**Hand-over after the visit: mini ducted quadcopter with camera**

The customer is a consumer brand that sells online only, to people who want a first camera drone for the living room and calm days outdoors. They want a palm-size quadcopter with each rotor inside its own ring. They plan 200,000 a year.

Most returns of their present range are broken propellers, dead motors and parts shaken loose in the parcel. They post spares and expect buyers to fit the simple ones.

What they need:

- Size: no more than 90 x 90 mm in plan and 65 mm high over everything, to suit their mailing tray.
- Mass: under 40 g ready to fly.
- Flight: a hover of 0.09 h (about 5.4 minutes) at 10 W from 3.7 V. It must hold its height without the pilot's help.
- Picture: live 640 x 480 video, looking forward, on the buyer's phone at 30 m.
- Control: it must work with their existing 2.4 GHz transmitter, which has a stop button. The rotors must also stop if the signal is lost or a blade jams.
- Charging: they keep their USB charging lead. It takes one 3.7 V lithium cell through a two-pin PH plug with 2.0 mm pitch. Buyers swap batteries by hand, without opening the craft.
- Safety: from the side, blades must not reach hands, curtains or walls.
- Knocks: it must fly on after a 1 m fall onto a hard floor, also at -10 °C. The battery must stay in when the craft hits a wall at 3 m/s.
- Repair: the buyer changes a propeller by hand, without tools. The service desk changes a motor without soldering.
- Looks: the upper body is glossy and coloured, and they will want other colours later.

# The design

**What 40 g and ten watts allow**

At the 40 g limit each rotor carries 10 g in a hover. Climbing and catching a fall need about half as much again, so I want at least 60 g of thrust in all. The hover takes 10 W / 3.7 V = 2.7 A. The energy is 10 W x 0.09 h = 0.9 Wh, and a small lithium cell should give only about 80 % of its charge, so it must hold 0.9 / 0.8 = 1.125 Wh. The hard mechanical case is the fall: 40 g from 1 m brings 0.4 J into whichever ring lands first.

**Rings before rotor size**

Open rotors would use the 90 mm best. Four of 43 mm fit on a 46 mm square, with twice the disc area of a 30 mm rotor. But their tips would form the outer edge of the craft, and only a 22 mm circle would stay free in the middle for boards and battery.

I take 30 mm propellers on a 45 mm square, in rings of 31.6 mm bore with a flared lip 35 mm across. That makes the craft 80 mm square and leaves nearly 0.9 mm at the blade tips. The rings are 7.5 mm deep and the blades stay within that depth, so nothing touches them from the side.

Separate clip-on rings would be four more pieces to shake loose, and their play would come off the tip gap. The rings are therefore part of the frame.

**Four motors without gears**

Each propeller sits directly on a brushed coreless motor, 7 mm across and 16 long. At 40,000 rpm I estimate 16 g of thrust for 0.8 mN m. At 17,000 rpm per volt the motor makes 0.56 mN m per ampere, so this takes 1.4 A in the winding, within its 1.6 A. Four give 64 g, or 1.6 times the weight limit. A 6 mm can of the same length has 73 % of the volume and, equally loaded, would give about 0.6 mN m. Brushless motors would need six switches each instead of one.

Like hands lie on diagonals, so the torques cancel and yaw comes from unbalancing the pairs. Two bronze bushes guide each shaft, and the lower one takes the lift. The peak torque of 1.5 mN m, at the can's 3.5 mm radius, is 0.43 N for the socket to hold.

**A motor that pushes out again**

Glue would hold a can but spoil the repair. Instead the motor is pressed from above into a collar with four crush ribs 0.1 mm under size, and a barb reaches 0.3 mm over its edge. The barb's underside slopes at 45 degrees, so a push from below releases it. A U-shaped strap under the can stops it and serves as a landing foot. The can is open to the air on both sides of the strap.

The leads leave below, rise beside the can, pass a clip on the inner strut and end in a keyed plug on top of the flight board.

**The propeller's grip**

The bore has three flats. They guide the 0.8 mm shaft and step in to 0.7 mm for the last 1.7 mm, where they yield and grip. I estimate a pull of 20 N to remove the propeller. The propellers are moulded in PA6, which is tough in thin blades.

**The battery underneath**

Under the canopy, the battery would mean opening the craft every five minutes. I put it below the boards, where it slides in from the front. A 350 mAh pouch of 7 x 20 x 41 mm holds 1.30 Wh. One of 300 mAh would be 6 mm shorter, but 1.11 Wh x 0.8 / 10 W = 0.089 h falls just short of the 0.09 h. The bay is open in front, so the longer pouch has room there.

A door or latch is one more thing to break, so friction holds the pouch. Two foam cushions press it against a rail: 115 kPa x 38.5 mm² x 2 = 8.9 N. With friction of about 0.33 on both faces it slides at 6 N, and it stays gripped for about 14 mm. That absorbs 84 mJ, against 45 mJ for 9.9 g at 3 m/s.

The socket hangs mouth down behind the battery, so the plug goes in from below. Plugging in is the main switch.

**A board turned by 45 degrees**

The flight board is 26 mm square. Set parallel to the craft, its corners would come within 13.5 mm of the motor axes, inside the rings' 16.7 mm outer radius. Turned by 45 degrees, its edges stay more than 18 mm away and its corners reach posts on the centre lines. Four silicone grommets keep vibration from the inertial sensor. A barometer holds the height, under open-cell foam against the rotor wash. A shunt for each motor lets the controller see a jam and stop it.

**Picture and radio in the hump**

The camera, a bought module, is glued behind a round hole in the nose. Its WiFi board hangs from two bosses above the flight board, and its wire antenna leaves through the rear of the hump. The receiver's antenna lies inside the nose. A short plugged harness links the boards, with slack to lay the canopy aside.

**A canopy without screws**

Screws would put a tool into every change of a front propeller, because the canopy overhangs that pair. Two wings come down in the 10 mm gaps between front and rear rings, onto 1.5 mm pins. One wing is hooked on; the other is drawn out with an estimated 8 N and swung down.

**What 200,000 a year asks of the shapes**

All plastic parts are injection moulded. The frame is PP, an impact grade because of the cold, with walls mostly 0.9 mm thick. It needs one slide, under the battery rail. Where the mould halves shut on each other beside the straps, the faces lean 3 degrees, so each strap widens from 3.0 mm at the foot to 4.3 at the collar. The canopy is ABS, which takes paint well, so a new colour needs no new tool. It has slides for the lens hole and the two pin holes. The foams are die cut, and the two circuit boards are 0.8 mm FR4, made in panels. Motors, camera, battery, plugs, grommets and screws are bought.

**Order of assembly and repair**

Cushions go into the frame first, then the motors, each plug leading through its collar. The tested flight board is screwed down on its grommets and the motors are plugged in. Propellers are pressed on with the motors supported from below. Camera and WiFi board go into the canopy, the harness is plugged in and the canopy snaps on. The battery comes last.

To change a motor, unplug the battery, take off canopy and propeller, unplug the motors, unscrew and lift the flight board so that the plug can pass its edge, and push the motor up from below.

**Check against the brief**

- Size: met, 80 x 80 mm and about 57 mm to the antenna's tip; the hump ends at 42.
- Mass: not shown yet; the pieces add up to about 35 g, 3 over my budget of 32, or to about 36 with half a gram allowed for a stronger plug. The boards' chips, the solder and the paint aren't in that sum; they have to be added up and must fit into the last 4 g. To be weighed.
- Hover: met on estimate, and to be tested. 1.30 Wh x 0.8 / 10 W = 0.104 h, and still 0.091 h if only 70 % of the charge is usable.
- Height hold, video at 30 m, and stopping on the stop button, a jam or lost signal: to be tested.
- Transmitter and charging lead: the 2.4 GHz band and the plug match, the stronger plug through an adapter; pairing is to be tested.
- Battery change: met, by hand; the plug is reached from below and the pouch slides out in front.
- Blades from the side: met; in flight they turn between about 20 and 24.7 mm of height, inside rings that reach from 17.3 to 24.8. From above and below the rings are open.
- 1 m fall, also at -10 °C: missed so far, and to be tested, on the rings and struts first, then nose down for the battery. There it brings 9.9 g x 9.81 m/s² x 1 m = 97 mJ, more than the 84 mJ its grip absorbs, so by this sum it slides out, and the need is missed. Before release it must get firmer cushions, which hold it with more than 97 mJ / 14 mm = 6.9 N.
- Battery at 3 m/s: met on estimate; the friction is to be tested.
- Propeller by hand: no tool is needed; the 20 N pull is to be tested.
- Motor without soldering: met, though the flight board has to be unscrewed for it.
- Colour: met, by paint, which has to be ordered glossy.
- Returns: whether all parts stay put in the parcel, and how long the brushed motors last, is to be tested.

Weak spots, of which I accept only the last:

- The PH plug is rated at 2 A and carries more in a hover. The controller limits the draw to 7 A, and to 4.5 A after two seconds. Full thrust takes 4 x 1.4 = 5.6 A, so it lasts no longer than that, and the plug will still wear. It could overheat beside the cell, so before release battery and flight board must get a plug and socket rated for 7 A, with a short adapter for the PH charging lead. Until then a safe plug is missed. What has to be worked out is a pair that fits between the rear post and the rear bar, where the 4.5 mm PH socket leaves less than 0.5 mm. The model still lacks the stronger plug and socket, and the adapter.
- The canopy has no vents and the WiFi board loses about 0.7 W. It suspends the camera if it gets too hot on the ground, and the buyer loses the picture. This stays open: the board's temperature has to be worked out, and if it reaches the 85 °C at which the camera stops, the canopy must get vents.
- The camera is glued, so it is replaced together with the canopy.

design.py (build123d, millimetres) builds the pieces and their assembly, and ends with product, the parts list, where each made piece names the folder of its shop programs. Its other words: bodies: what moves as one, the first standing still; joins: how the copies of a body hold; joints: a tree, each at 0 in the pose drawn; holds_by: the pair that keeps a setting, or hand, or load; stops: copies that meet at the end of a range; cables: drawn only; order: each copy with the way it comes from, and how far; show: about six seconds of the product at work; comes_out: pulls right out; yearly: how many are made in a year; spec: the ratings, loads, sizes and flows of such a product; turn: leaves its place by turning; drives: what moves each axis; tools: tool points with their payload; balances: it walks, flies, swims or balances. Part 1 of 2:

FILE: design.py
"""DM104S ducted camera quadcopter. The lens looks along -y; +x is the craft's own left."""
import functools
import math

from build123d import *


# ---- Layout
ARM = 22.5  # the motors stand on a 45 square
WALL = 0.9
DRAFT, FINE_DRAFT, ROOT_ROUND = 1.0, 0.6, 0.3
# name, x, y, hand (1: anticlockwise from above), angle at which the first blade stands
ROTORS = [("front left", ARM, -ARM, -1, 57), ("rear left", ARM, ARM, 1, 14), ("rear right", -ARM, ARM, -1, 22), ("front right", -ARM, -ARM, 1, 78)]

# ---- Ducts
DUCT_BORE, LIP_D = 31.6, 35.0
DUCT_LO, DUCT_TOP = 17.3, 24.8
FLARE_Z, FLARE_R, LIP_Z, LIP_ROUND = 23.1, 1.9, 24.1, 0.4
NECK_Z, NECK_R = 22.8, 1.8  # the hollow under the lip
DECK_Z = 19.2  # top of the ribs, sockets and cross bars

# ---- Motor: 716 coreless, 7 mm can, 0.8 mm shaft
MOTOR_D, MOTOR_L, MOTOR_EDGE, SHAFT_D, SHAFT_OUT = 7.0, 16.0, 0.5, 0.8, 6.0
MOTOR_Z = 2.4
MOTOR_TOP = MOTOR_Z + MOTOR_L
CAN_WALL, CAP_OUT, CAP_L, CAP_ROOM_D, CAP_FLOOR = 0.5, 0.8, 2.8, 5.0, 0.9  # the can's wall returns the magnet's flux
SLEEVE_D, BUSH_D, BUSH_L, BUSH_PLAY = 2.0, 1.5, 1.2, 0.03
BUSH_OUT = 0.2  # the lower bush stands out of sleeve and magnet, and takes the propeller's lift from the coil's disc
MAGNET_D, MAGNET_Z, MAGNET_L = 3.8, 4.4, 10.5
COIL_D, COIL_BORE, COIL_Z, COIL_L = 5.7, 4.1, 3.2, 11.7
COMMUTATOR_D, COMMUTATOR_Z, COIL_DISC = 1.4, 1.3, 0.8
BRUSH_T, BRUSH_H, BRUSH_Z = 0.15, 0.6, 1.7  # the brushes trail, so a motor has a hand
LEAD_AT, LEAD_PITCH = 2.3, 0.8  # the leads leave the cap's underside beside the strap, so that they pass the collar ahead of the can

# ---- Sockets and struts; angles are those of the front left duct, from +x
SOCKET_D = 9.0
SOCKET_BORE, CRUSH_W, CRUSH_L = MOTOR_D - 0.1, 0.7, 2.4  # press fit on the 716 can: at the strap's foot, and on four crush ribs in the collar
BARB, BARB_ARC, BARB_LAND, BARB_PLAY = 0.3, 36, 0.1, 0.3  # it clicks over the can's edge, and lets go when the motor is pushed from below
COLLAR_Z, SEAM_Z, SEAM_STEP, LEAD_IN = 12.8, 16.0, 0.1, 0.3
STRAP_W, STRAP_ROUND, NUB_D = 3.0, 3.0, 1.6  # its width at the foot
SHUT_DRAFT = 3.0  # where the mould's halves shut on each other; so the strap widens toward the collar
BARB_WAY_W = 2.4  # under the barb; its sides lean likewise
VANE_ANGLES, VANE_CHORD, VANE_T, VANE_LEAN, VANE_Z, VANE_RISE = (0, 240), 2.4, 0.9, 55, 18.0, 1.0
RIB_ANGLE, RIB_W, KEEL_Z = 120, 1.5, 15.4
PAD_W, PAD_T, PAD_TOP = 2.8, 0.35, 20.2  # where a strut meets its ring
CLIP_FROM, CLIP_TO, CLIP_SLOT, CLIP_BRIDGE = 3.3, 10.0, 1.0, 2.5

# ---- Bay between the ducts
BAY_R, BAY_X, BAY_Y = 18.4, 18.0, 25.0  # the open bay: how far it keeps from each motor, its half width and half length
WING_BAY_R = 18.0  # it is wider where the canopy's wings come down
BAR_T, FRONT_BAR_Y, FLOOR_W = 1.1, -20.8, 8.0
BOARD_SIDE, BOARD_HOLES, BOARD_T, BOARD_Z, BOARD_TURN = 26.0, 22.0, 0.8, 21.8, 45
POST_R, POST_D, SHOULDER_D = BOARD_HOLES / math.sqrt(2), 2.6, 4.0
GROMMET_D, GROMMET_WAIST, GROMMET_LIP, GROMMET_SQUEEZE = 4.6, 3.6, 1.1, 0.15  # the board floats on four of them; each lip is squeezed 14 %
SHOULDER_Z, POST_TOP = BOARD_Z - GROMMET_LIP + GROMMET_SQUEEZE, BOARD_Z + BOARD_T + GROMMET_LIP - GROMMET_SQUEEZE
FLOORS = [(FRONT_BAR_Y, -POST_R), (10.5, POST_R)]  # from y to y
RAIL_W, RAIL_STAY_Y = 2.0, 5.3  # a rail from floor to floor guides the battery's top all the way
SCREW_D, SCREW_L, PILOT_D, CLEAR_D, WASHER_D, WASHER_T = 1.4, 4.0, 1.1, 1.6, 4.4, 0.3  # ST 1.4 tapping screws
WEB_X, PIN_D, PIN_Z, PIN_TIP = 19.4, 1.5, 22.0, 22.8
PIN_HOLE, PIN_ROOT_D, PIN_ROOT_L = PIN_D + 0.2, 2.8, 1.5  # the tapered roots bear in the wings' holes and centre the canopy

# ---- Battery and its cradle: 702041 pouch with its protection board
CELL_W, CELL_H, CELL_L, CELL_FRONT, CELL_ROUND = 20.0, 7.0, 41.0, -27.0, 2.0
CELL_NOSE_W, CELL_NOSE_H, CELL_NOSE_L = 16.0, 4.2, 4.0  # the sleeve draws in over the front end
CELL_Z, CELL_REAR = DUCT_LO - CELL_H, CELL_FRONT + CELL_L
CRADLE_L, CRADLE_PLAY, CUSHION_GRIP, STOP_W, STOP_Z = 7.2, 0.5, 0.4, 6.0, 15.0
CRADLE_X = CELL_W / 2 + 0.3
# Two cushions of firm foam, 115 kPa at their squeeze of 32 %, press the pouch up against rail and floors with 9 N.
# It slides at about 6 N, and stays gripped for 14 mm: 80 mJ, or a knock at 4 m/s.
CUSHION, CUSHION_X, CUSHION_Z = (7.0, 5.5, 2.5), 5.5, CELL_Z - 1.7

# ---- Propeller
PROP_Z, HUB_D, HUB_H, DOME_H = 19.7, 6.4, 7.3, 2.3
HUB_WALL, HUB_BOSS_D, VENT_D = 0.7, 2.2, 0.5
# Three flats in the bore guide the 0.8 shaft, whose end stops on a shoulder; just under it they step in, yield and grip.
# The propeller pulls off with about 20 N, and leaves the motor in its socket.
PROP_BORE, BORE_CORNERS, GRIP_L, BORE_L = SHAFT_D - 0.1, 1.0, 1.7, MOTOR_TOP + SHAFT_OUT - PROP_Z
BLADES, BLADE_T, BLADE_EDGE = 4, 0.65, 0.25
# radius, leading edge (y, z), trailing edge (y, z), camber
BLADE = [
    (2.0, (1.0, 4.6), (-1.4, 0.6), 0.2),
    (4.5, (1.9, 4.5), (-1.8, 0.7), 0.4),
    (7.0, (2.5, 4.3), (-1.9, 1.0), 0.45),
    (9.5, (2.3, 3.9), (-1.8, 1.3), 0.4),
    (12.0, (1.8, 3.5), (-1.6, 1.6), 0.3),
    (14.9, (1.2, 3.0), (-1.4, 1.8), 0.2),
]

# ---- Canopy
SHELL, TAIL_WALL, SHELL_DRAFT = 1.0, 1.1, 1.2
TAB_Z, TAB_X, TAB_ROOT = 19.4, 20.1, 3.0  # the wing tips hang down between the ducts
# One wing is hooked on its pin; the other is drawn out by its tip, with about 8 N, and swung down until its pin clicks home.
# A flared groove inside each tip leads the pin to its hole and leaves a wall of 0.8 under it; each wing gives 0.9, at 27 MPa of the 42 that ABS bears.
GROOVE_X, GROOVE_MOUTH = 20.75, 3.2
CROWN, VALLEY = (0, -7, 42.1), 1.2  # a wing runs into the hump in a tight blend
# Control cage of the left half, nose to tail: foot of the wall (x, y), top of the wall, then four points up to the crown
CAGE = [
    ((2.4, -21.6), 35.0, (2.2, -21.1, 38.0), (2.1, -20.7, 39.7), (1.9, -19.3, 41.0), (1.1, -15.0, 41.9)),  # nose
    ((5.1, -21.5), 35.0, (4.8, -21.0, 37.7), (4.5, -20.5, 39.4), (3.9, -19.1, 40.8), (2.4, -14.8, 41.9)),
    ((7.6, -21.1), 34.5, (7.2, -20.6, 37.0), (6.7, -20.0, 38.8), (5.7, -18.5, 40.4), (3.6, -14.2, 41.8)),  # nose corner
    ((9.2, -17.7), 34.5, (8.8, -17.4, 36.6), (8.5, -17.1, 38.6), (7.6, -16.1, 40.6), (4.6, -12.6, 41.9)),  # cheek
    ((10.7, -11.5), 34.0, (10.3, -11.3, 36.0), (10.1, -11.2, 38.4), (9.1, -10.9, 40.8), (5.4, -9.6, 42.0)),
    ((11.2, -7.1), 33.2, (10.8, -6.8, 35.0), (10.5, -6.6, 37.4), (9.5, -6.5, 40.4), (5.7, -6.8, 41.9)),  # wing root
    ((14.0, -6.2), 32.6, (12.9, -4.6, 33.4), (10.8, -4.2, 35.8), (9.5, -4.2, 39.9), (5.8, -5.1, 41.8)),
    ((19.3, -4.5), 29.8, (17.4, -3.0, 30.9), (10.9, -2.6, 34.9), (9.5, -2.7, 39.6), (5.8, -4.0, 41.7)),
    ((21.6, -4.2), 28.6, (19.3, -2.3, 29.8), (11.0, -1.6, 34.6), (9.5, -1.6, 39.4), (5.8, -3.2, 41.6)),  # wing tip
    ((21.6, -1.9), 28.6, (19.4, -1.0, 29.8), (11.0, -0.6, 34.5), (9.5, -0.6, 39.3), (5.8, -2.4, 41.5)),
    ((21.6, 1.9), 28.6, (19.4, 1.0, 29.8), (11.0, 0.6, 34.4), (9.4, 0.5, 39.1), (5.7, -1.6, 41.4)),
    ((21.6, 4.2), 28.6, (19.3, 2.3, 29.8), (10.9, 1.8, 34.4), (9.3, 1.6, 38.9), (5.6, -0.8, 41.3)),
    ((19.3, 4.5), 29.8, (17.4, 3.0, 30.9), (10.7, 3.0, 34.5), (9.1, 2.7, 38.7), (5.5, 0.1, 41.2)),
    ((14.4, 6.7), 32.2, (13.2, 5.0, 33.0), (10.1, 4.8, 35.0), (8.5, 4.3, 38.5), (5.2, 1.2, 41.1)),
    ((10.6, 9.5), 32.8, (9.7, 8.2, 34.4), (8.7, 7.3, 36.0), (7.4, 6.4, 38.4), (4.6, 2.6, 41.0)),  # rear wing root
    ((8.0, 12.5), 32.5, (7.3, 11.2, 34.7), (6.7, 9.9, 36.5), (5.7, 8.3, 38.4), (3.5, 3.9, 40.9)),
    ((6.2, 14.3), 32.0, (5.5, 12.8, 34.7), (4.8, 11.3, 36.7), (3.9, 9.4, 38.6), (2.3, 4.6, 40.9)),  # rear corner
    ((2.4, 14.6), 32.0, (2.1, 13.2, 34.8), (1.9, 11.7, 36.9), (1.5, 9.8, 38.7), (0.8, 4.9, 40.9)),
]
TAIL_FROM, TAIL_TO, TAIL_W, TAIL_END_W, TAIL_TOP, TAIL_CORNER, TAIL_EDGE, TAIL_BLEND = 10.0, 22.8, 14.6, 11.2, 28.5, 3.2, 0.6, 0.8
TAIL_ARCH = 1.2  # a full round inside spreads the strain when the wings are sprung
LENS_Z, LENS_Y, LENS_D, BEZEL_D, BEZEL_Y = 34.8, -21.7, 7.8, 10.0, -21.6
AERIAL_AT, AERIAL_HOLE, AERIAL_PAD_Z, AERIAL_TIP = (-4.0, 7.6), 1.4, 36.6, (-15.5, 7.5, 57.0)
FUNNEL_D, FUNNEL_H = 2.4, 0.8  # it catches the antenna's tip, and then its sleeve, as the WiFi board goes in
AERIAL_SLEEVE_D, AERIAL_SLEEVE_L = 1.6, 6.0  # it stands on the board, which pushes it into the hole; there its wall is squeezed 25 % and grips the antenna

# ---- Camera: M7 x 0.35 lens in an 8 x 8 holder
RING_L, NOTCHES, NOTCH_D, EYE_D, EYE_DEPTH, GLASS_D = 1.8, 8, 0.8, 3.0, 0.6, 1.8
BARREL_D, BARREL_L, HOLDER_W, HOLDER_L, SENSOR_W, SENSOR_Y = 7.0, 4.6, 8.0, 3.6, 11.0, -13.6
IMAGE_CHIP = (4.0, 4.0, 0.7)

# ---- WiFi board, hung from two bosses in the hump
WIFI_W, WIFI_L, WIFI_Y, WIFI_Z, WIFI_CORNER = 17.0, 20.8, -1.0, 32.4, 3.0
WIFI_SCREWS, BOSS_D = [(-5.4, -8.1), (5.0, 6.3)], 2.9
WIRE_PITCH, WIRE_HOLE = 1.5, 0.6
CAMERA_SOCKET_AT = (-5.6, -2.0)  # underneath; 3.3 V, D-, D+, ground
HARNESS_PADS = [(7.0, 0.4 + (k - 1) * WIRE_PITCH) for k in range(3)]  # battery, ground, serial data

# ---- Flight board, in its own axes
EAR_R, INSIDE_R = 2.8, 1.0  # an ear round each grommet
TONGUE = [(5.9, 12.0), (3.6, 21.8)]  # half width and y in the craft: it carries the power socket under the canopy's tail
MOTOR_SOCKET_AT, MOTOR_RISER = (5.2, -10.0), (6.9, -13.3)  # of the front left motor: its socket, and where its leads come up past the edge
RADIO_PAD, HARNESS_AT, BARO_AT = (-11.6, -4.5), (-3.6, -9.0), (2.8, 6.0)
BARO, FOAM_W, FOAM_H, FOAM_CORNER = (2.5, 2.0, 0.95), 4.2, 4.0, 0.5  # BMP280, and the foam that keeps the propellers' wash off it

# ---- Plugs as (width, thickness, length): PH 2.0 for the battery, Molex PicoBlade 1.25 for the motors, JST SH 1.0 for harness and camera
PH_SOCKET, PH_NOSE, PH_GRIP, PH_Y = (5.9, 4.5, 6.0), (4.8, 3.2, 4.4), (5.8, 4.5, 2.4), 20.25
PICO_SOCKET, PICO_NOSE, PICO_GRIP = (4.25, 3.2, 4.2), (3.05, 2.0, 2.5), (4.25, 2.8, 1.45)
SH_SOCKET, SH_NOSE, SH_GRIP, SH_PITCH = (5.0, 2.9, 4.25), (4.0, 1.7, 3.2), (4.6, 2.6, 1.4), 1.0  # of three pins
PH_LEGS, PICO_LEGS = (2.0, 0.55, 0.5, 0.75), (1.25, 0.45, 0.3, 0.5)  # pitch, row's offset from the middle, thickness, hole in the board
KEY_W, KEY_H, PLUG_GRIP, LEG_L = 0.8, 0.3, 0.04, 1.6
REAR_BAR_Y = PH_Y + (PH_SOCKET[1] + BAR_T) / 2 + 0.3
POWER_WIRE, MOTOR_WIRE, SIGNAL_WIRE, AERIAL_WIRE = 1.2, 0.55, 0.5, 0.8

UP = (Align.CENTER, Align.CENTER, Align.MIN)
DOWN = (Align.CENTER, Align.CENTER, Align.MAX)


def lean(height, angle=DRAFT):
    return height * math.tan(math.radians(angle))


# ================================================================ Frame
def socket_room():
    """The inside of a motor socket: a drafted bore with four crush ribs, a lead-in and a barb, round at the bottom, with the nub on which the motor stands."""
    nub, floor = NUB_D / 2, WALL
    r = SOCKET_BORE / 2 - lean(MOTOR_Z + CAP_OUT - floor, FINE_DRAFT)
    mouth = r + lean(DECK_Z - floor, FINE_DRAFT)
    with BuildPart() as room:
        with BuildSketch(Plane.XZ) as half:
            Polygon((0, MOTOR_Z), (nub - 0.1, MOTOR_Z), (nub, floor), (r, floor), (mouth, DECK_Z + 0.1), (0, DECK_Z + 0.1), align=None)
            fillet(half.vertices().group_by(Axis.Y)[0].sort_by(Axis.X)[-1], STRAP_ROUND - floor)
        revolve(axis=Axis.Z)
        for k in range(4):
            with BuildSketch(Plane.XZ.rotated((0, 0, RIB_ANGLE + 45 + 90 * k))):
                crest = [(mouth, DECK_Z), (SOCKET_BORE / 2, COLLAR_Z + CRUSH_L), (SOCKET_BORE / 2, COLLAR_Z - 1), (r - 0.4, 0)]
                Polygon((mouth + 1, 0), (mouth + 1, DECK_Z), *crest, align=None)
            extrude(amount=CRUSH_W / 2, both=True, mode=Mode.SUBTRACT)
        with Locations((0, 0, DECK_Z + 0.1)):
            Cone(r - 0.1, mouth + 0.1, 2 * LEAD_IN, align=DOWN)
        with BuildSketch(Plane.XZ.rotated((0, 0, RIB_ANGLE + 180 - BARB_ARC / 2))):
            tip, z = MOTOR_D / 2 - BARB, MOTOR_TOP + BARB_PLAY + BARB_LAND
            Polygon((tip, z), (tip, z - 1), (tip + 1, z - 1), (tip + 1, DECK_Z), (tip + DECK_Z - z, DECK_Z), align=None)
        revolve(axis=Axis.Z, revolution_arc=BARB_ARC, mode=Mode.SUBTRACT)
    return room.part


def socket_windows():
    """The openings on either side of a socket's strap, up to the collar."""
    window = [(STRAP_W / 2 - lean(1, SHUT_DRAFT), -1), (SOCKET_D, -1), (SOCKET_D, COLLAR_Z), (STRAP_W / 2 + lean(COLLAR_Z, SHUT_DRAFT), COLLAR_Z)]
    with BuildPart() as windows:
        with BuildSketch(Plane.XZ.rotated((0, 0, RIB_ANGLE))):
            for side in (1, -1):
                Polygon(*[(side * x, z) for x, z in window[::side]], align=None)
        extrude(amount=SOCKET_D, both=True)
    return windows.part


def barb_way():
    """The strip of the bore under the barb, opposite the rib. It widens downward, and ends in the barb's 45 degree ramp."""
    tip, z = MOTOR_D / 2 - BARB - BARB_LAND, MOTOR_TOP + BARB_PLAY + BARB_LAND
    wall = MOTOR_D / 2 + 0.12
    with BuildPart() as strip:
        with BuildSketch(Plane.XZ.rotated((0, 0, RIB_ANGLE))):
            Polygon((0, 0), (wall + lean(z, FINE_DRAFT), 0), (wall, z - wall + tip), (tip, z), (0, z), align=None)
        revolve(axis=Axis.Z)
        with BuildSketch(Plane.XY.rotated((0, 0, RIB_ANGLE))):
            with Locations((-STRAP_W / 2, 0)):
                Rectangle(MOTOR_D, BARB_WAY_W + 2 * lean(z, SHUT_DRAFT), align=(Align.MAX, Align.CENTER))
        extrude(amount=DECK_Z, taper=SHUT_DRAFT, mode=Mode.INTERSECT)
    return strip.part


def vane_path(angle):
    """The plane of a vane's root in the socket's wall, and the way from there into the ring."""
    root = Plane.YZ.shift_origin((0, 0, VANE_Z)).offset((SOCKET_D - WALL) / 2)
    run = Vector((DUCT_BORE - SOCKET_D + WALL) / 2, 0, VANE_RISE)
    return Plane(Rotation(0, 0, angle) * root.location), run.rotate(Axis.Z, angle)


def duct():
    """The front left duct about its own axis: ring, motor socket with its foot strap, two vanes and the rib with the lead clip."""
    bore, lip, r = DUCT_BORE / 2, LIP_D / 2, SOCKET_D / 2
    slope, windows = lean(FLARE_Z - DUCT_LO), socket_windows()
    with BuildPart() as unit:
        # socket: a cup, of which a collar and a U-shaped strap remain
        with BuildSketch(Plane.XZ) as half:
            neck, seam = (r - lean(DUCT_LO - z, 1.5 * DRAFT) for z in (COLLAR_Z, SEAM_Z))
            band = [(seam + SEAM_STEP, SEAM_Z), (r + SEAM_STEP, DUCT_LO), (r + SEAM_STEP, DECK_Z)]
            Polygon((0, 0), (neck - lean(COLLAR_Z, FINE_DRAFT), 0), (neck, COLLAR_Z), (seam, SEAM_Z), *band, (0, DECK_Z), align=None)
            fillet(half.vertices().group_by(Axis.Y)[0].sort_by(Axis.X)[-1], STRAP_ROUND)
        revolve(axis=Axis.Z)
        add(windows, mode=Mode.SUBTRACT)
        # ring with its flared lip
        with BuildSketch(Plane.XZ):
            with BuildLine():
                inside = Polyline((bore + WALL, DUCT_LO), (bore, DUCT_LO), (bore + slope, FLARE_Z))
                flare = RadiusArc(inside @ 1, (lip - LIP_ROUND, DUCT_TOP), FLARE_R)
                bead = RadiusArc(flare @ 1, (lip, DUCT_TOP - LIP_ROUND), LIP_ROUND)
                Line(bead @ 1, (lip, LIP_Z))
                under = RadiusArc((lip, LIP_Z), (bore + WALL + slope, NECK_Z), -NECK_R)
                Line(under @ 1, inside @ 0)
            make_face()
        revolve(axis=Axis.Z)
        # slanted vanes, which rise toward the ring
        for angle in VANE_ANGLES:
            root, run = vane_path(angle)
            with BuildSketch(root):
                SlotOverall(VANE_CHORD, VANE_T, rotation=-VANE_LEAN)
            extrude(amount=run.length, dir=run.normalized())
        for angle in (*VANE_ANGLES, RIB_ANGLE):
            with Locations(Rotation(0, 0, angle) * Pos(bore, 0, DUCT_LO)):
                Box(2 * PAD_T, PAD_W, PAD_TOP - DUCT_LO, align=UP)
        # inner rib, deeper next to the socket
        along = Plane.XZ.rotated((0, 0, RIB_ANGLE))
        with BuildSketch(along):
            start, end = r - WALL / 2, bore + WALL / 2
            Polygon((start, KEEL_Z), (CLIP_TO - lean(DUCT_LO - KEEL_Z, 5 * DRAFT), KEEL_Z), (CLIP_TO, DUCT_LO), (end, DUCT_LO), (end, DECK_Z), (start, DECK_Z), align=None)
        extrude(amount=RIB_W / 2, both=True)
        roots = unit.edges(Select.LAST).filter_by(lambda edge: abs((edge % 0.5).Z) > 0.99 and edge.center().Z > DUCT_LO)
        fillet(roots, ROOT_ROUND)
        # clip: the leads are pushed up into the slot under its bridge
        with BuildSketch(along.offset(RIB_W / 2)):
            with Locations((CLIP_TO, DECK_Z)):
                Rectangle(CLIP_BRIDGE, WALL, align=(Align.MAX, Align.MAX))
        extrude(amount=CLIP_SLOT)
        with BuildSketch(along.offset(RIB_W / 2 + CLIP_SLOT)):
            with Locations((CLIP_TO, DECK_Z)):
                Rectangle(CLIP_TO - CLIP_FROM, DECK_Z - KEEL_Z - WALL, align=(Align.MAX, Align.MAX))
        extrude(amount=WALL)
        add(socket_room(), mode=Mode.SUBTRACT)
        add(barb_way(), mode=Mode.SUBTRACT)
    return unit.part


def bay(floor, x_from, x_to, keep=BAY_R):
    """The open room between the ducts, above a floor; it widens upward."""
    height = DUCT_TOP + 1 - floor
    with BuildPart() as room:
        with BuildSketch(Plane.XY.offset(floor)):
            with Locations(((x_from + x_to) / 2, 0)):
                Rectangle(x_to - x_from, 2 * BAY_Y)
        extrude(amount=height, taper=-SHUT_DRAFT)
        with Locations(*[(x, y, floor) for _, x, y, _, _ in ROTORS]):
            Cone(keep, keep - lean(height, 3), height, align=UP, mode=Mode.SUBTRACT)
    return room.part


def bay_rooms():
    """The bay down to the cross bars, and the shallower ones over the canopy pins."""
    return [bay(DECK_Z, -BAY_X, BAY_X), bay(PIN_Z, BAY_X, PIN_TIP + 2, WING_BAY_R), bay(PIN_Z, -PIN_TIP - 2, -BAY_X, WING_BAY_R)]


def cradle_room(length):
    """The room for the battery, open upward, with pockets in its floor for the cushions."""
    top = CRADLE_X + lean(CELL_H)
    with BuildPart() as room:
        with BuildSketch(Plane.XZ) as section:
            Polygon((-CRADLE_X, CELL_Z - CRADLE_PLAY), (CRADLE_X, CELL_Z - CRADLE_PLAY), (top, DUCT_LO), (top, DECK_Z + 1), (-top, DECK_Z + 1), (-top, DUCT_LO), align=None)
            fillet(section.vertices().group_by(Axis.Y)[0], WALL)
        extrude(amount=length / 2, both=True)
        with Locations((0, 0, CUSHION_Z)), GridLocations(2 * CUSHION_X, 0, 2, 1):
            Box(CUSHION[0] - CUSHION_GRIP, CUSHION[1] - CUSHION_GRIP, CUSHION[2], align=UP)
    return room.part


def rail_way(front):
    """The strip under the rail, from the cradle forward. Its top rises toward the front: a lead-in for the battery, and the draft."""
    land, rear = CELL_Z - CRADLE_PLAY, (CRADLE_L + 1) / 2
    with BuildPart() as strip:
        with BuildSketch(Plane.YZ):
            Polygon((front, land), (rear, land), (rear, DUCT_LO), (front, DUCT_LO + lean(rear - front, FINE_DRAFT)), align=None)
        extrude(amount=(RAIL_W + 1) / 2, both=True)
    return strip.part


def make_frame():
    side_x = CRADLE_X + lean(CELL_H) + BAR_T / 2
    half, wide = BAR_T / 2, BAR_T / 2 + lean(LIP_Z - DECK_Z, FINE_DRAFT)
    with BuildPart() as bars:
        # plates from duct to duct; the bay leaves a low bar of each, with an upright at either end
        for plane, places in ((Plane.XZ, (-WEB_X, -POST_R, -side_x, side_x, POST_R, WEB_X)), (Plane.YZ, (FRONT_BAR_Y, -POST_R, POST_R, REAR_BAR_Y))):
            with BuildSketch(plane):
                with Locations(*[(place, 0) for place in places]):
                    Polygon((-half, DUCT_LO), (half, DUCT_LO), (half, DECK_Z), (wide, LIP_Z), (-wide, LIP_Z), (-half, DECK_Z), align=None)
            extrude(amount=side_x + 2, both=True)
        with Locations(*[(x, y, 0) for _, x, y, _, _ in ROTORS]):
            Cylinder((DUCT_BORE + WALL) / 2, DUCT_TOP, align=UP, mode=Mode.SUBTRACT)
        for room in bay_rooms():
            add(room, mode=Mode.SUBTRACT)
    first = duct()
    with BuildPart() as frame:
        with Locations((ARM, -ARM)):
            add(first)
        mirror(about=Plane.YZ)
        mirror(about=Plane.XZ)
        add(bars.part)
        # battery cradle and its end stop
        with BuildPart() as cradle:
            with BuildSketch(Plane.XY.offset(DUCT_LO)):
                Rectangle(2 * side_x + BAR_T, CRADLE_L)
            extrude(amount=CUSHION_Z - BAR_T - DUCT_LO, taper=DRAFT)
            fillet(cradle.edges().group_by(Axis.Z)[0].filter_by(Axis.Y), CELL_Z - CUSHION_Z + BAR_T)
            add(cradle_room(2 * CRADLE_L), mode=Mode.SUBTRACT)
            with Locations((0, 0, CELL_Z - CRADLE_PLAY - BAR_T)):
                Box(2 * (CUSHION_X - BAR_T) - CUSHION[0], CRADLE_L - 2 * BAR_T, CELL_H, align=DOWN, mode=Mode.SUBTRACT)
        with BuildSketch(Plane.XY.offset(DECK_Z)):
            with Locations((0, CELL_REAR)):
                Rectangle(STOP_W, POST_R - CELL_REAR - PILOT_D / 2 + 0.2, align=(Align.CENTER, Align.MIN))
        extrude(amount=STOP_Z - DECK_Z, taper=DRAFT)
        # floors at either end of the bay, on whose undersides the battery bears
        with BuildSketch(Plane.XY.offset(DUCT_LO)):
            for start, end in FLOORS:
                with Locations((0, start)):
                    Rectangle(FLOOR_W, end - start, align=(Align.CENTER, Align.MIN))
        extrude(amount=BAR_T)
        # the rail between them, and its stay from side to side
        with BuildSketch(Plane.XY.offset(DUCT_LO)):
            Rectangle(RAIL_W, 2 * POST_R)
            with Locations((0, RAIL_STAY_Y)):
                Rectangle(2 * side_x, BAR_T)
        extrude(amount=DECK_Z - DUCT_LO, taper=2 * DRAFT)
        # board posts: a shoulder for the grommet, and a spigot on which the screw stops; their holes are blind, so that no screw can reach the battery
        root, spigot, depth = SHOULDER_D / 2 + lean(SHOULDER_Z - DECK_Z), POST_TOP - SHOULDER_Z, SCREW_L + 0.7
        with Locations((0, 0, DUCT_LO)), PolarLocations(POST_R, 4):
            Cylinder(root, DECK_Z - DUCT_LO, align=UP)
        with Locations((0, 0, DECK_Z)), PolarLocations(POST_R, 4):
            Cone(root, SHOULDER_D / 2, SHOULDER_Z - DECK_Z, align=UP)
        with Locations((0, 0, POST_TOP)), PolarLocations(POST_R, 4):
            Cone(POST_D / 2 + lean(spigot), POST_D / 2, spigot, align=DOWN)
            Cone(PILOT_D / 2 - lean(depth, FINE_DRAFT), PILOT_D / 2, depth, align=DOWN, mode=Mode.SUBTRACT)
            Cone(PILOT_D / 2, SCREW_D / 2, LEAD_IN, align=DOWN, mode=Mode.SUBTRACT)
        add(rail_way(-BAY_Y), mode=Mode.SUBTRACT)
        # canopy pins, each with a tapered root and a lug behind it
        with BuildPart() as pins:
            with BuildSketch(Plane.YZ.offset(WEB_X)):
                with Locations((0, PIN_Z)):
                    Circle(PIN_D / 2)
            extrude(amount=PIN_TIP - WEB_X)
            fillet(pins.edges().sort_by(Axis.X)[-1], PIN_D / 2 - 0.2)
            with Locations(Location((WEB_X, 0, PIN_Z), (0, 90, 0))):
                Cone(PIN_ROOT_D / 2, PIN_D / 2 - 0.1, PIN_ROOT_L, align=UP)
            with Locations((WEB_X, 0, PIN_Z)):
                Box(BAR_T, 2 * PIN_D, PIN_D, align=UP)
            mirror(about=Plane.YZ)
    return frame.part


# ================================================================ Propellers
def camber_line(row):
    """Leading edge, middle and trailing edge of a blade section, and the way square to its chord."""
    x, lead, trail, camber = row
    a, b = Vector(x, *lead), Vector(x, *trail)
    up = Vector(1, 0, 0).cross(a - b).normalized()
    return a, (a + b) / 2 + up * camber, b, up


def blade_section(row):
    a, middle, b, up = camber_line(row)
    edge, belly, ahead = up * BLADE_EDGE, up * BLADE_T / 2, (a - b).normalized() * BLADE_EDGE
    arcs = [(a + edge, middle + belly, b + edge), (b + edge, b - ahead, b - edge), (b - edge, middle - belly, a - edge), (a - edge, a + ahead, a + edge)]
    return Face(Wire([Edge.make_three_point_arc(*arc) for arc in arcs]))


def make_propeller_ccw():
    r, boss, shoulder = HUB_D / 2, HUB_BOSS_D / 2, HUB_H - DOME_H
    slope = lean(shoulder, FINE_DRAFT)
    with BuildPart() as blade:
        loft([blade_section(row) for row in BLADE])
    with BuildPart() as prop:
        with BuildSketch(Plane.XZ):
            with BuildLine():
                Polyline((0, HUB_H), (0, 0), (r, 0), (r - slope, shoulder))
                EllipticalCenterArc((0, shoulder), r - slope, DOME_H, start_angle=0, arc_size=90)
            make_face()
        revolve(axis=Axis.Z)
        with PolarLocations(0, BLADES):
            add(blade.part)
        # the hub is cored from below, round a boss for the shaft
        with BuildSketch(Plane.XZ) as pocket:
            Polygon((boss, 0), (r - HUB_WALL, 0), (r - HUB_WALL - slope, HUB_H - 1.6), (boss + slope, HUB_H - 1.0), align=None)
            fillet(pocket.vertices().sort_by(Axis.Y)[-2:], 0.4)
        revolve(axis=Axis.Z, mode=Mode.SUBTRACT)
        for flats, depth in ((SHAFT_D, BORE_L - GRIP_L), (PROP_BORE, BORE_L)):
            with BuildSketch():
                Circle(BORE_CORNERS / 2)
                RegularPolygon(flats / 2, 3, major_radius=False, mode=Mode.INTERSECT)
            extrude(amount=depth, mode=Mode.SUBTRACT)
        Cylinder(VENT_D / 2, HUB_H, align=UP, mode=Mode.SUBTRACT)
        Cone(SHAFT_D / 2 + LEAD_IN, SHAFT_D / 2, LEAD_IN, align=UP, mode=Mode.SUBTRACT)
    return prop.part


def make_propeller_cw():
    other = make_propeller_ccw()
    with BuildPart() as prop:
        mirror(other, about=Plane.XZ)
    return prop.part


# ================================================================ Canopy
def blend(points, t=0.0):
    """A point of the cubic B-spline over four control points."""
    weights = ((1 - t) ** 3, 3 * t**3 - 6 * t * t + 4, -3 * t**3 + 3 * t * t + 3 * t + 1, t**3)
    return sum((p * (w / 6) for p, w in zip(points, weights)), Vector())


def cage_rings():
    """The whole cage as closed rings from the foot to the crown, each starting at the back; the wall leans in by its draft."""
    flip = lambda p: (-p[0], *p[1:])
    ribs = [(flip(foot), top, *map(flip, rest)) for foot, top, *rest in CAGE[::-1]] + CAGE
    feet, crown, meridians = [Vector(*rib[0], TAB_Z - 1) for rib in ribs], Vector(CROWN), []
    for k, (_, top, *rest) in enumerate(ribs):
        way = (feet[(k + 1) % len(feet)] - feet[k]).normalized() + (feet[k] - feet[k - 1]).normalized()
        rise = (Vector(0, 0, 1) + Vector(0, 0, 1).cross(way).normalized() * lean(1, SHELL_DRAFT)) * (top - feet[k].Z)
        eye = crown + Vector(rest[-1][0] - crown.X, rest[-1][1] - crown.Y) * 0.4
        brow, root, *dome = map(Vector, rest)
        valley = root + (brow - root) * min(0.5, VALLEY / (brow - root).length)
        meridians.append([feet[k] + rise * share for share in (0, 0.4, 0.8, 1)] + [brow, valley, root, *dome, eye])
    return [list(ring) for ring in zip(*meridians)], crown


def smoothed(ring):
    return [blend([ring[k - 1], ring[k], ring[(k + 1) % len(ring)]]) for k in range(len(ring))]


@functools.cache
def hump(inset=0.0):
    """Hump and wings as one smooth solid; with an inset, the room inside."""
    rings, crown = cage_rings()
    count = len(rings[0])
    if inset:
        on = [smoothed(ring) for ring in rings] + [[crown] * count]
        normals = [[(on[i][(k + 1) % count] - on[i][k - 1]).cross(on[i + 1][k] - on[max(i - 1, 0)][k]).normalized() for k in range(count)] for i in range(len(rings))]
        soft = [smoothed(ring) for ring in normals]
        mean = lambda i, k: blend([soft[max(i - 1, 0)][k], soft[i][k], soft[min(i + 1, len(soft) - 1)][k]])
        rings = [[p - n * (inset / mean(i, k).dot(n)) for k, (p, n) in enumerate(zip(ring, normals[i]))] for i, ring in enumerate(rings)]
        rings[0] = [Vector(p.X, p.Y, TAB_Z - 2) for p in rings[0]]
        crown -= Vector(0, 0, inset)
    rings = [smoothed(ring) for ring in rings]
    rings = [[a * 2 - b for a, b in zip(*rings[:2])], *rings, [crown] * count, [crown * 2 - p for p in rings[-1]]]
    sections = [[blend(four, t) for four in zip(*rings[i : i + 4])] for i in range(len(rings) - 3) for t in (0, 1 / 3, 2 / 3)]
    wires = [Wire([Edge.make_spline(points, periodic=True, parameters=list(range(count + 1)))]) for points in sections[:-2]]
    return Solid.make_loft([*wires, Vertex(crown)])


def tail(inset=0.0):
    """The low box that covers the power socket; with an inset, the room inside."""
    with BuildPart() as box:
        with BuildSketch(Plane.XY.offset(DUCT_TOP - 1 - inset)) as plan:
            a, b, end = TAIL_W / 2 - inset, TAIL_END_W / 2 - inset, TAIL_TO - inset
            Polygon((-a, TAIL_FROM), (a, TAIL_FROM), (b, end), (-b, end), align=None)
            fillet(plan.vertices().group_by(Axis.Y)[-1], TAIL_CORNER - inset)
        extrude(amount=TAIL_TOP - DUCT_TOP + 1)
        draft(box.faces().sort_by(Axis.Z)[1:-1], Plane.XY.offset(DUCT_TOP), SHELL_DRAFT)
        fillet(box.edges().group_by(Axis.Z)[-1], TAIL_ARCH if inset else TAIL_EDGE)
    return box.part


def below_rim(reach=40.0):
    """All that lies under the canopy's rim, which sits on the ducts and steps down at the wing tips."""
    foot = TAB_X + lean(DUCT_TOP - TAB_Z, 3)
    with BuildPart() as under:
        with BuildSketch(Plane.XZ) as section:
            Polygon((-reach, 0), (reach, 0), (reach, TAB_Z), (foot, TAB_Z), (TAB_X, DUCT_TOP), (-TAB_X, DUCT_TOP), (-foot, TAB_Z), (-reach, TAB_Z), align=None)
            fillet(section.vertices().group_by(Axis.Y)[-1], TAB_ROOT)
        extrude(amount=reach, both=True)
    return under.part


NOSE = Plane.XZ.shift_origin((0, 0, LENS_Z))  # its normal is the way the lens looks


def make_canopy():
    seat = WIFI_Z + BOARD_T
    with BuildPart() as fittings:
        # bosses for the WiFi board
        with BuildSketch(Plane.XY.offset(seat)):
            with Locations(*WIFI_SCREWS):
                Circle(BOSS_D / 2)
                Circle(PILOT_D / 2, mode=Mode.SUBTRACT)
        extrude(amount=CROWN[2] - seat, taper=-FINE_DRAFT)
        with Locations(*[(x, y, seat) for x, y in WIFI_SCREWS]):
            Cone(SCREW_D / 2, PILOT_D / 2 - LEAD_IN / 2, 2 * LEAD_IN, align=UP, mode=Mode.SUBTRACT)
        # a pad round the antenna's hole, joined to the back wall
        with BuildSketch(Plane.XY.offset(AERIAL_PAD_Z)):
            with Locations((AERIAL_AT[0], AERIAL_AT[1] + 2)):
                SlotCenterToCenter(4, AERIAL_HOLE + 2 * SHELL, rotation=90)
        extrude(amount=CROWN[2] - AERIAL_PAD_Z, taper=-FINE_DRAFT)
        # two ribs guide the camera's holder and stop its board
        low = LENS_Z - HOLDER_W / 2
        with BuildSketch(Plane.XY.offset(low)):
            with Locations(*[(side * (HOLDER_W + SHELL + 0.4) / 2, SENSOR_Y - 0.1) for side in (1, -1)]):
                Rectangle(SHELL, SENSOR_Y - BEZEL_Y + 1, align=(Align.CENTER, Align.MAX))
        extrude(amount=CROWN[2] - low, taper=-FINE_DRAFT)
    with BuildPart() as room:
        add(hump(SHELL))
        add(tail(TAIL_WALL))
        add(fittings.part, mode=Mode.SUBTRACT)
        for x, y in WIFI_SCREWS:
            round_boss = lambda edge: all(1 < math.dist((p.X, p.Y), (x, y)) < BOSS_D and p.Z > seat + 0.5 for p in (edge @ 0, edge @ 0.5, edge @ 1))
            fillet(room.edges().filter_by(round_boss), ROOT_ROUND)
    with BuildPart() as canopy:
        add(hump())
        add(tail())
        fillet(canopy.edges(Select.NEW).filter_by(lambda edge: edge.center().Z > DUCT_TOP), TAIL_BLEND)
        with BuildPart() as bezel:
            with BuildSketch(NOSE.offset(-BEZEL_Y)):
                Circle(BEZEL_D / 2)
            extrude(amount=-3)
            fillet(bezel.edges().sort_by(Axis.Y)[0], 0.3)
        add(room.part, mode=Mode.SUBTRACT)
        add(below_rim(), mode=Mode.SUBTRACT)
        # holes for the lens, the frame's pins and the antenna
        with BuildSketch(NOSE.offset(-BEZEL_Y)):
            Circle(LENS_D / 2 + 0.1)
        extrude(amount=-3, mode=Mode.SUBTRACT)
        with BuildSketch(Plane.YZ):
            with Locations((0, PIN_Z)):
                Circle(PIN_HOLE / 2)
        extrude(amount=PIN_TIP, both=True, mode=Mode.SUBTRACT)
        with Locations((*AERIAL_AT, seat)):
            Cylinder(AERIAL_HOLE / 2, CROWN[2] - seat, align=UP, mode=Mode.SUBTRACT)
        with Locations((*AERIAL_AT, AERIAL_PAD_Z)):
            Cone(FUNNEL_D / 2, AERIAL_HOLE / 2, FUNNEL_H, align=UP, mode=Mode.SUBTRACT)
        # grooves that lead the pins to their holes
        with BuildSketch(Plane.YZ):
            throat = PIN_D / 2
            Polygon((-GROOVE_MOUTH / 2, TAB_Z), (GROOVE_MOUTH / 2, TAB_Z), (throat, PIN_Z - LEAD_IN), (-throat, PIN_Z - LEAD_IN), align=None)
        extrude(amount=GROOVE_X, both=True, mode=Mode.SUBTRACT)
    return canopy.part


# ================================================================ Boards
def on_board(point, z=0.0):
    """Where a point of the flight board lies in the craft."""
    return Vector(*point, BOARD_Z + z).rotate(Axis.Z, BOARD_TURN)


def motor_place(n, point):
    """A place given for the front left motor, on the edge that faces rotor n (from 0), in the flight board's axes."""
    return Rotation(0, 0, 90 * n) * Pos(-ROTORS[n][3] * point[0], point[1])


POWER_PLACE = Rotation(0, 0, -BOARD_TURN) * Pos(0, PH_Y)  # in the flight board's axes


def leg_places(legs):
    pitch, row, _, _ = legs
    return [Pos(side * pitch / 2, -row) for side in (-1, 1)]


def make_flight_board():
    with BuildPart() as board:
        with BuildSketch() as plan:
            RectangleRounded(BOARD_SIDE, BOARD_SIDE, (BOARD_SIDE - BOARD_HOLES) / 2)
            with GridLocations(BOARD_HOLES, BOARD_HOLES, 2, 2):
                Circle(EAR_R)
            Polygon(*TONGUE, *[(-x, y) for x, y in TONGUE[::-1]], align=None, rotation=-BOARD_TURN)
            fillet(plan.vertices(), INSIDE_R)
            with GridLocations(BOARD_HOLES, BOARD_HOLES, 2, 2):
                Circle(GROMMET_WAIST / 2, mode=Mode.SUBTRACT)
            with Locations(RADIO_PAD):
                Circle(WIRE_HOLE / 2, mode=Mode.SUBTRACT)
            with Locations(*[motor_place(n, MOTOR_SOCKET_AT) * leg for n in range(4) for leg in leg_places(PICO_LEGS)]):
                Circle(PICO_LEGS[3] / 2, mode=Mode.SUBTRACT)
            with Locations(*[POWER_PLACE * leg for leg in leg_places(PH_LEGS)]):
                Circle(PH_LEGS[3] / 2, mode=Mode.SUBTRACT)
        extrude(amount=BOARD_T)
    return board.part


def make_wifi_board():
    with BuildPart() as board:
        with BuildSketch():
            with Locations((0, WIFI_Y)):
                RectangleRounded(WIFI_W, WIFI_L, WIFI_CORNER)
            with Locations(*WIFI_SCREWS):
                Circle(CLEAR_D / 2, mode=Mode.SUBTRACT)
            with Locations(AERIAL_AT, *HARNESS_PADS):
                Circle(WIRE_HOLE / 2, mode=Mode.SUBTRACT)
        extrude(amount=BOARD_T)
    return board.part


def make_battery_cushion():
    with BuildPart() as foam:
        with BuildSketch():
            RectangleRounded(*CUSHION[:2], FOAM_CORNER)
        extrude(amount=CUSHION[2])
    return foam.part


def make_barometer_foam():
    with BuildPart() as foam:
        with BuildSketch():
            RectangleRounded(FOAM_W, FOAM_W, FOAM_CORNER)
        extrude(amount=FOAM_H)
    return foam.part


# ================================================================ Bought: the motor, from the underside of its end cap
def make_motor_can():
    """Steel shell, with the sleeve that carries magnet and bushes."""
    r = MOTOR_D / 2
    with BuildPart() as can:
        with Locations((0, 0, CAP_OUT)):
            Cylinder(r, MOTOR_L - CAP_OUT, align=UP)
            fillet(can.edges().sort_by(Axis.Z)[-1], MOTOR_EDGE)
            Cylinder(r - CAN_WALL, MOTOR_L - CAP_OUT - 0.5, align=UP, mode=Mode.SUBTRACT)
        with Locations((0, 0, MAGNET_Z)):
            Cylinder(SLEEVE_D / 2, MOTOR_L - MAGNET_Z, align=UP)
            Cylinder(BUSH_D / 2, MOTOR_L - MAGNET_Z, align=UP, mode=Mode.SUBTRACT)
    return can.part


def make_motor_magnet():
    with BuildPart() as magnet:
        Cylinder(MAGNET_D / 2, MAGNET_L, align=UP)
        Cylinder(SLEEVE_D / 2, MAGNET_L, align=UP, mode=Mode.SUBTRACT)
    return magnet.part


def make_motor_bush():
    with BuildPart() as bush:
        Cylinder(BUSH_D / 2, BUSH_L, align=UP)
        Cylinder((SHAFT_D + BUSH_PLAY) / 2, BUSH_L, align=UP, mode=Mode.SUBTRACT)
    return bush.part


def make_motor_cap():
    """End cap: it holds the brushes, and the shaft stands on it at rest."""
    with BuildPart() as cap:
        Cylinder(MOTOR_D / 2 - CAN_WALL, CAP_L, align=UP)
        chamfer(cap.edges().sort_by(Axis.Z)[0], 0.2)
        with Locations((0, 0, CAP_FLOOR)):
            Cylinder(CAP_ROOM_D / 2, CAP_L, align=UP, mode=Mode.SUBTRACT)
    return cap.part


def make_motor_brush():
    with BuildPart() as brush:
        with BuildSketch(Plane.XY.offset(BRUSH_Z)):
            with Locations((-COMMUTATOR_D / 2, COMMUTATOR_D / 2)):
                Rectangle(CAP_ROOM_D, BRUSH_T, align=(Align.MIN, Align.MIN))
            Circle(CAP_ROOM_D / 2, mode=Mode.INTERSECT)
        extrude(amount=BRUSH_H)
    return brush.part


def make_motor_coil():
    """Self-supporting winding on its disc, with the commutator below."""
    with BuildPart() as coil:
        with Locations((0, 0, COIL_Z)):
            Cylinder(COIL_D / 2, COIL_L, align=UP)
        with Locations((0, 0, COIL_Z + COIL_DISC)):
            Cylinder(COIL_BORE / 2, COIL_L, align=UP, mode=Mode.SUBTRACT)
        with Locations((0, 0, COMMUTATOR_Z)):
            Cylinder(COMMUTATOR_D / 2, COIL_Z - COMMUTATOR_Z, align=UP)
            Cylinder(SHAFT_D / 2, COIL_L, align=UP, mode=Mode.SUBTRACT)
    return coil.part


def make_motor_shaft():
    with BuildPart() as shaft:
        with Locations((0, 0, CAP_FLOOR)):
            Cylinder(SHAFT_D / 2, MOTOR_L + SHAFT_OUT - CAP_FLOOR, align=UP)
        chamfer(shaft.edges().filter_by(GeomType.CIRCLE), 0.1)
    return shaft.part


# ================================================================ Bought: the camera, which looks along its +z from the front of its board
LENS_OUT = SENSOR_Y - LENS_Y


def make_camera_board():
    with BuildPart() as board:
        Box(SENSOR_W, HOLDER_W, BOARD_T, align=DOWN)
        Box(*IMAGE_CHIP, align=UP)
    return board.part


def make_lens_holder():
    with BuildPart() as holder:
        with BuildSketch():
            RectangleRounded(HOLDER_W, HOLDER_W, 0.6)
            Circle(BARREL_D / 2, mode=Mode.SUBTRACT)
        extrude(amount=HOLDER_L)
    return holder.part


def make_lens():
    with BuildPart() as lens:
        with Locations((0, 0, LENS_OUT)):
            Cylinder(LENS_D / 2, RING_L, align=DOWN)
            with PolarLocations(LENS_D / 2, NOTCHES, start_angle=180 / NOTCHES):
                Box(NOTCH_D, NOTCH_D, RING_L, align=DOWN, mode=Mode.SUBTRACT)
            Cylinder(BARREL_D / 2, RING_L + BARREL_L, align=DOWN)
            Cone(EYE_D / 2 - 0.2, EYE_D / 2, EYE_DEPTH, align=DOWN, mode=Mode.SUBTRACT)
            Cylinder(GLASS_D / 2, RING_L + BARREL_L, align=DOWN, mode=Mode.SUBTRACT)
    return lens.part


def make_lens_glass():
    with BuildPart() as glass:
        with Locations((0, 0, LENS_OUT - EYE_DEPTH / 2)):
            Cylinder(GLASS_D / 2 - 0.02, BARREL_L, align=DOWN)
        fillet(glass.edges().sort_by(Axis.Z)[-1], EYE_DEPTH / 2)
    return glass.part


# ================================================================ Bought: battery, plugs, grommet, sleeve, barometer, screws
def make_battery():
    """Pouch in its shrink sleeve, from the middle of its front end, which the sleeve leaves open."""
    nose = Plane.XZ.shift_origin((0, 0, (CELL_H - CELL_NOSE_H) / 4))
    with BuildPart() as cell:
        with BuildSketch(nose):
            RectangleRounded(CELL_NOSE_W, CELL_NOSE_H, CELL_ROUND / 2)
        with BuildSketch(Plane.XZ.offset(-CELL_NOSE_L / 2)):
            RectangleRounded(CELL_W - 1, CELL_H - 0.6, CELL_ROUND)
        with BuildSketch(Plane.XZ.offset(-CELL_NOSE_L)):
            RectangleRounded(CELL_W, CELL_H, CELL_ROUND)
        loft()
        extrude(cell.faces().sort_by(Axis.Y)[-1], amount=CELL_L - CELL_NOSE_L)
        fillet(cell.edges().group_by(Axis.Y)[-1], CELL_ROUND / 2)
        with BuildSketch(nose):
            SlotOverall(CELL_NOSE_W - 2.5, CELL_NOSE_H - 1.6)
        extrude(amount=-0.3, mode=Mode.SUBTRACT)
    return cell.part


def socket(size, nose, legs=None):
    """A socket whose mouth is at z = 0 and looks up, with a keyway, a lead-in, and legs if it is soldered through its board."""
    with BuildPart() as housing:
        Box(*size, align=DOWN)
        Box(*nose, align=DOWN, mode=Mode.SUBTRACT)
        chamfer(housing.faces().sort_by(Axis.Z)[-1].inner_wires()[0].edges(), 0.2)
        with Locations((0, nose[1] / 2)):
            Box(KEY_W + 0.1, 2 * KEY_H, nose[2], align=DOWN, mode=Mode.SUBTRACT)
        if legs:
            with Locations((0, 0, -size[2])), Locations(*leg_places(legs)):
                Box(legs[2], legs[2], LEG_L, align=DOWN)
    return housing.part


def plug(nose, grip):
    """A keyed plug whose shoulder is at z = 0."""
    with BuildPart() as housing:
        Box(nose[0] + PLUG_GRIP, nose[1] + PLUG_GRIP, nose[2], align=DOWN)
        with Locations((0, nose[1] / 2)):
            Box(KEY_W, 2 * KEY_H - 0.1, nose[2], align=DOWN)
        Box(*grip, align=UP)
    return housing.part


def make_power_socket():
    return socket(PH_SOCKET, PH_NOSE, PH_LEGS)


def make_battery_plug():
    return plug(PH_NOSE, PH_GRIP)


def make_harness_socket():
    return socket(SH_SOCKET, SH_NOSE)


def make_harness_plug():
    return plug(SH_NOSE, SH_GRIP)


def one_pin_more(size):
    return (size[0] + SH_PITCH, *size[1:])


def make_camera_socket():
    return socket(one_pin_more(SH_SOCKET), one_pin_more(SH_NOSE))


def make_camera_plug():
    return plug(one_pin_more(SH_NOSE), one_pin_more(SH_GRIP))


def make_motor_socket():
    return socket(PICO_SOCKET, PICO_NOSE, PICO_LEGS)


def make_motor_plug():
    return plug(PICO_NOSE, PICO_GRIP)

def make_grommet():
    """Free size, from the underside of its board."""
    with BuildPart() as grommet:
        with Locations((0, 0, -GROMMET_LIP), (0, 0, BOARD_T)):
            Cylinder(GROMMET_D / 2, GROMMET_LIP, align=UP)
        Cylinder(GROMMET_WAIST / 2, BOARD_T, align=UP)
        Hole(POST_D / 2)
        ends = grommet.edges().filter_by(GeomType.CIRCLE).group_by(Axis.Z)
        chamfer(ends[0] + ends[-1], 0.2)
    return grommet.part


def make_antenna_sleeve():
    with BuildPart() as sleeve:
        Cylinder(AERIAL_SLEEVE_D / 2, AERIAL_SLEEVE_L, align=UP)
        Cylinder(AERIAL_WIRE / 2, AERIAL_SLEEVE_L, align=UP, mode=Mode.SUBTRACT)
    return sleeve.part


def make_barometer():
    with BuildPart() as chip:
        Box(*BARO, align=UP)
        with Locations((0.7, 0.5, BARO[2])):
            Hole(0.15, depth=0.2)
    return chip.part


def make_screw():
    """Pan-head tapping screw ST 1.4 x 4 with a cross recess."""
    head_d, head_h, point = 2.7, 1.15, 1.1
    with BuildPart() as screw:
        Cylinder(head_d / 2, head_h, align=UP)
        fillet(screw.edges().sort_by(Axis.Z)[-1], 0.5)
        Cylinder(SCREW_D / 2, SCREW_L - point, align=DOWN)
        with Locations((0, 0, -SCREW_L)):
            Cone(0.15, SCREW_D / 2, point, align=UP)
        with Locations((0, 0, head_h)):
            Box(1.5, 0.35, 0.7, align=DOWN, mode=Mode.SUBTRACT)
            Box(0.35, 1.5, 0.7, align=DOWN, mode=Mode.SUBTRACT)
    return screw.part


def make_board_screw():
    """The same screw with a washer head, which covers a grommet."""
    plain = make_screw()
    with BuildPart() as screw:
        add(plain)
        Cylinder(WASHER_D / 2, WASHER_T, align=UP)
    return screw.part


RISE, FALL = (0, 0, 1), (0, 0, -1)
FLIGHT_BOARD = Location((0, 0, BOARD_Z), (0, 0, BOARD_TURN))
HARNESS_MOUTH = FLIGHT_BOARD * Pos(*HARNESS_AT, BOARD_T + SH_SOCKET[2])
MOTOR_MOUTHS = [FLIGHT_BOARD * motor_place(n, MOTOR_SOCKET_AT) * Pos(0, 0, BOARD_T + PICO_SOCKET[2]) for n in range(4)]
POWER_MOUTH = FLIGHT_BOARD * POWER_PLACE * Location((0, 0, -PH_SOCKET[2]), (0, 180, 0))
CAMERA_MOUTH = Pos(*CAMERA_SOCKET_AT, WIFI_Z - SH_SOCKET[2]) * Rotation(180, 0, 90)


def wire(d, colour, *way):
    return {"d": d, "finish": f"{colour} plastic", "through": [["frame", [round(v, 2) for v in point], [round(v, 3) for v in Vector(heading).normalized()]] for point, heading in way]}


def motor_leads(n):
    """From under the end cap up beside the can, through the clip on the rib, under the ring, up past the board's edge and in a bow to their plug."""
    _, x, y, hand, _ = ROTORS[n]
    flip = lambda v: Vector(v.X * x / ARM, -v.Y * y / ARM, v.Z)
    out, aside = flip(Vector(1, 0).rotate(Axis.Z, RIB_ANGLE)), flip(Vector(0, -1).rotate(Axis.Z, RIB_ANGLE))
    at = lambda radius, offset, z: Vector(x, y, z) + out * radius + aside * offset
    bend, slot, low = 3 * MOTOR_WIRE + 0.1, (RIB_W + CLIP_SLOT) / 2, DUCT_LO - 0.5
    pins = [(MOTOR_MOUTHS[n] * Pos(side * PICO_LEGS[0] / 2, 0, PICO_GRIP[2])).position for side in (-1, 1)]
    colours = ("white", "black") if hand > 0 else ("red", "blue")
    leads = []
    for k, (pin, colour) in enumerate(list(zip(pins, colours))[::hand]):
        step, lane = LEAD_PITCH * k, LEAD_PITCH * (0.5 - k)
        riser, high = 5.0 + step, DECK_Z - WALL - 0.5 - step
        under = at((DUCT_BORE + WALL) / 2, slot - step, low)
        edge = (FLIGHT_BOARD * motor_place(n, (MOTOR_RISER[0] + lane, MOTOR_RISER[1])) * Pos(0, 0, BOARD_T)).position
        toward, across = Vector(edge.X - under.X, edge.Y - under.Y).normalized(), Vector(pin.X - edge.X, pin.Y - edge.Y).normalized() * 6 * MOTOR_WIRE
        leads.append(wire(
            MOTOR_WIRE, colour,
            (at(LEAD_AT, lane, MOTOR_Z), FALL), (at(LEAD_AT + bend, lane, MOTOR_Z - bend), out), (at(LEAD_AT + 2 * bend, lane, MOTOR_Z), RISE),
            (at(riser, slot - step, COLLAR_Z - 3), RISE), (at(riser, slot, high - bend), RISE), (at(riser + bend, slot, high), out), (at(CLIP_TO + 0.3, slot, high), out),
            (at(DUCT_BORE / 2 - 1.6, slot - step, low), out), (under, out), (Vector(edge.X, edge.Y, low) - toward * bend, toward), (Vector(edge.X, edge.Y, low + bend), RISE),
            (edge, RISE), (pin - across, RISE), (pin - across / 2 + Vector(0, 0, across.length / 2), across), (pin, FALL)))
    return leads


def battery_leads():
    """From the battery's corner in a loop under the rear left duct to its plug."""
    leads = []
    for k, colour in enumerate(("red", "black")):
        x, y, z = (POWER_MOUTH * Pos((0.5 - k) * PH_LEGS[0], 0, PH_GRIP[2])).position
        inside = 1.45 * k
        tab = Vector(CELL_W / 2 - 1.6 - inside, CELL_REAR, CELL_Z + CELL_H / 2)
        leads.append(wire(
            POWER_WIRE, colour,
            (tab, (0.3, 1, 0)), (Vector(11.4 - inside, y - 1.8, z - 2.6), (0.3, 0.3, -1)), (Vector(5, y, z - 7.4 + inside), (-1, 0, 0)), (Vector(x, y, z), RISE)))
    return leads


def harness():
    """From the plug on the flight board to the WiFi board, in a loop that lets the canopy be laid aside."""
    leads = []
    for k, (pad, colour) in enumerate(zip(HARNESS_PADS, ("red", "black", "yellow"))):
        start, end = (HARNESS_MOUTH * Pos((k - 1) * SH_PITCH, 0, SH_GRIP[2])).position, Vector(*pad, WIFI_Z)
        high = start.Z + 2
        layer = high - 1.2 + 0.7 * (1 - k)
        leads.append(wire(
            SIGNAL_WIRE, colour,
            (start, RISE), (Vector(start.X - 1.6, start.Y + 1.6, high), (-1, 1, 0)), (Vector(-1.5, -1, layer), (-0.5, 1, 0)), (Vector(-5, 6.5, layer), (0, 1, 0)),
            (Vector(-2, 9.5, layer), (1, 0, 0)), (Vector(1, 6.5, layer), (0, -1, 0)), (Vector(4.2, end.Y, layer), (1, 0, 0)), (end, RISE)))
    return leads


def camera_leads():
    """From the back of the camera, round the WiFi board's front edge and in a slack bow up into their plug."""
    leads = []
    for k, colour in enumerate(("red", "white", "green", "black")):
        end = (CAMERA_MOUTH * Pos((1.5 - k) * SH_PITCH, 0, SH_GRIP[2])).position
        lane, bend, start_z = end.X + 3.7 + 0.7 * k, 1.8, LENS_Z - HOLDER_W / 2 + 0.6
        low = end.Z - bend
        leads.append(wire(
            SIGNAL_WIRE, colour,
            (Vector(lane, SENSOR_Y + BOARD_T, start_z), (0, 1, 0)), (Vector(lane, SENSOR_Y + BOARD_T + bend, start_z - bend), FALL), (Vector(lane, end.Y - bend, low), (0, 1, 0)),
            (Vector(lane - bend, end.Y, low), (-1, 0, 0)), (Vector(end.X + bend, end.Y, low), (-1, 0, 0)), (end, RISE)))
    return leads


def aerials():
    """Quarter-wave wires. The WiFi one is a single strand: it goes up through its hole straight, and is bent afterwards. The receiver's lies round the inside of the nose."""
    hole, tip, radio = Vector(*AERIAL_AT, WIFI_Z + BOARD_T + AERIAL_SLEEVE_L), Vector(AERIAL_TIP), on_board(RADIO_PAD, BOARD_T)
    knee, high = hole + Vector(-0.5, 0, 1.6), radio.Z + 4.5
    return [
        wire(AERIAL_WIRE, "black", (Vector(*AERIAL_AT, WIFI_Z + BOARD_T), RISE), (hole, RISE), (knee, tip - knee), (tip, tip - knee)),
        wire(SIGNAL_WIRE, "white", (radio, RISE), (Vector(-6, -15.5, high), (0, -1, 0)), (Vector(0, -19.3, high), (1, 0, 0)), (Vector(7.5, -12, high), (0.2, 1, 0))),
    ]


if __name__ == "__main__":
    cw_motors, ccw_motors = ([Pos(x, y, MOTOR_Z) for _, x, y, hand, _ in ROTORS if hand == sense] for sense in (-1, 1))
    turned_over = Location((0, 0, 2 * BRUSH_Z + BRUSH_H), (180, 0, 0))
    camera = NOSE.offset(-SENSOR_Y).location
    can, magnet, bush, cap, brush = make_motor_can(), make_motor_magnet(), make_motor_bush(), make_motor_cap(), make_motor_brush()
    coil, shaft, screw = make_motor_coil(), make_motor_shaft(), make_screw()
    ccw, cw = make_propeller_ccw(), make_propeller_cw()
    motor_socket, motor_plug, grommet, board_screw, cushion = make_motor_socket(), make_motor_plug(), make_grommet(), make_board_screw(), make_battery_cushion()
    assembly = Compound(children=[
        make_frame(),  # Frame-1
        make_canopy(),  # Canopy-1
        *[Location((x, y, PROP_Z), (0, 0, turn)) * cw for _, x, y, hand, turn in ROTORS if hand < 0],  # Propeller CW
        *[Location((x, y, PROP_Z), (0, 0, turn)) * ccw for _, x, y, hand, turn in ROTORS if hand > 0],  # Propeller CCW
        *[place * can for place in cw_motors],  # Motor can
        *[place * Pos(0, 0, MAGNET_Z) * magnet for place in cw_motors],  # Motor magnet
        *[place * Pos(0, 0, z) * bush for place in cw_motors for z in (MAGNET_Z - BUSH_OUT, MOTOR_L - BUSH_L)],  # Motor bush
        *[place * cap for place in cw_motors],  # Motor cap
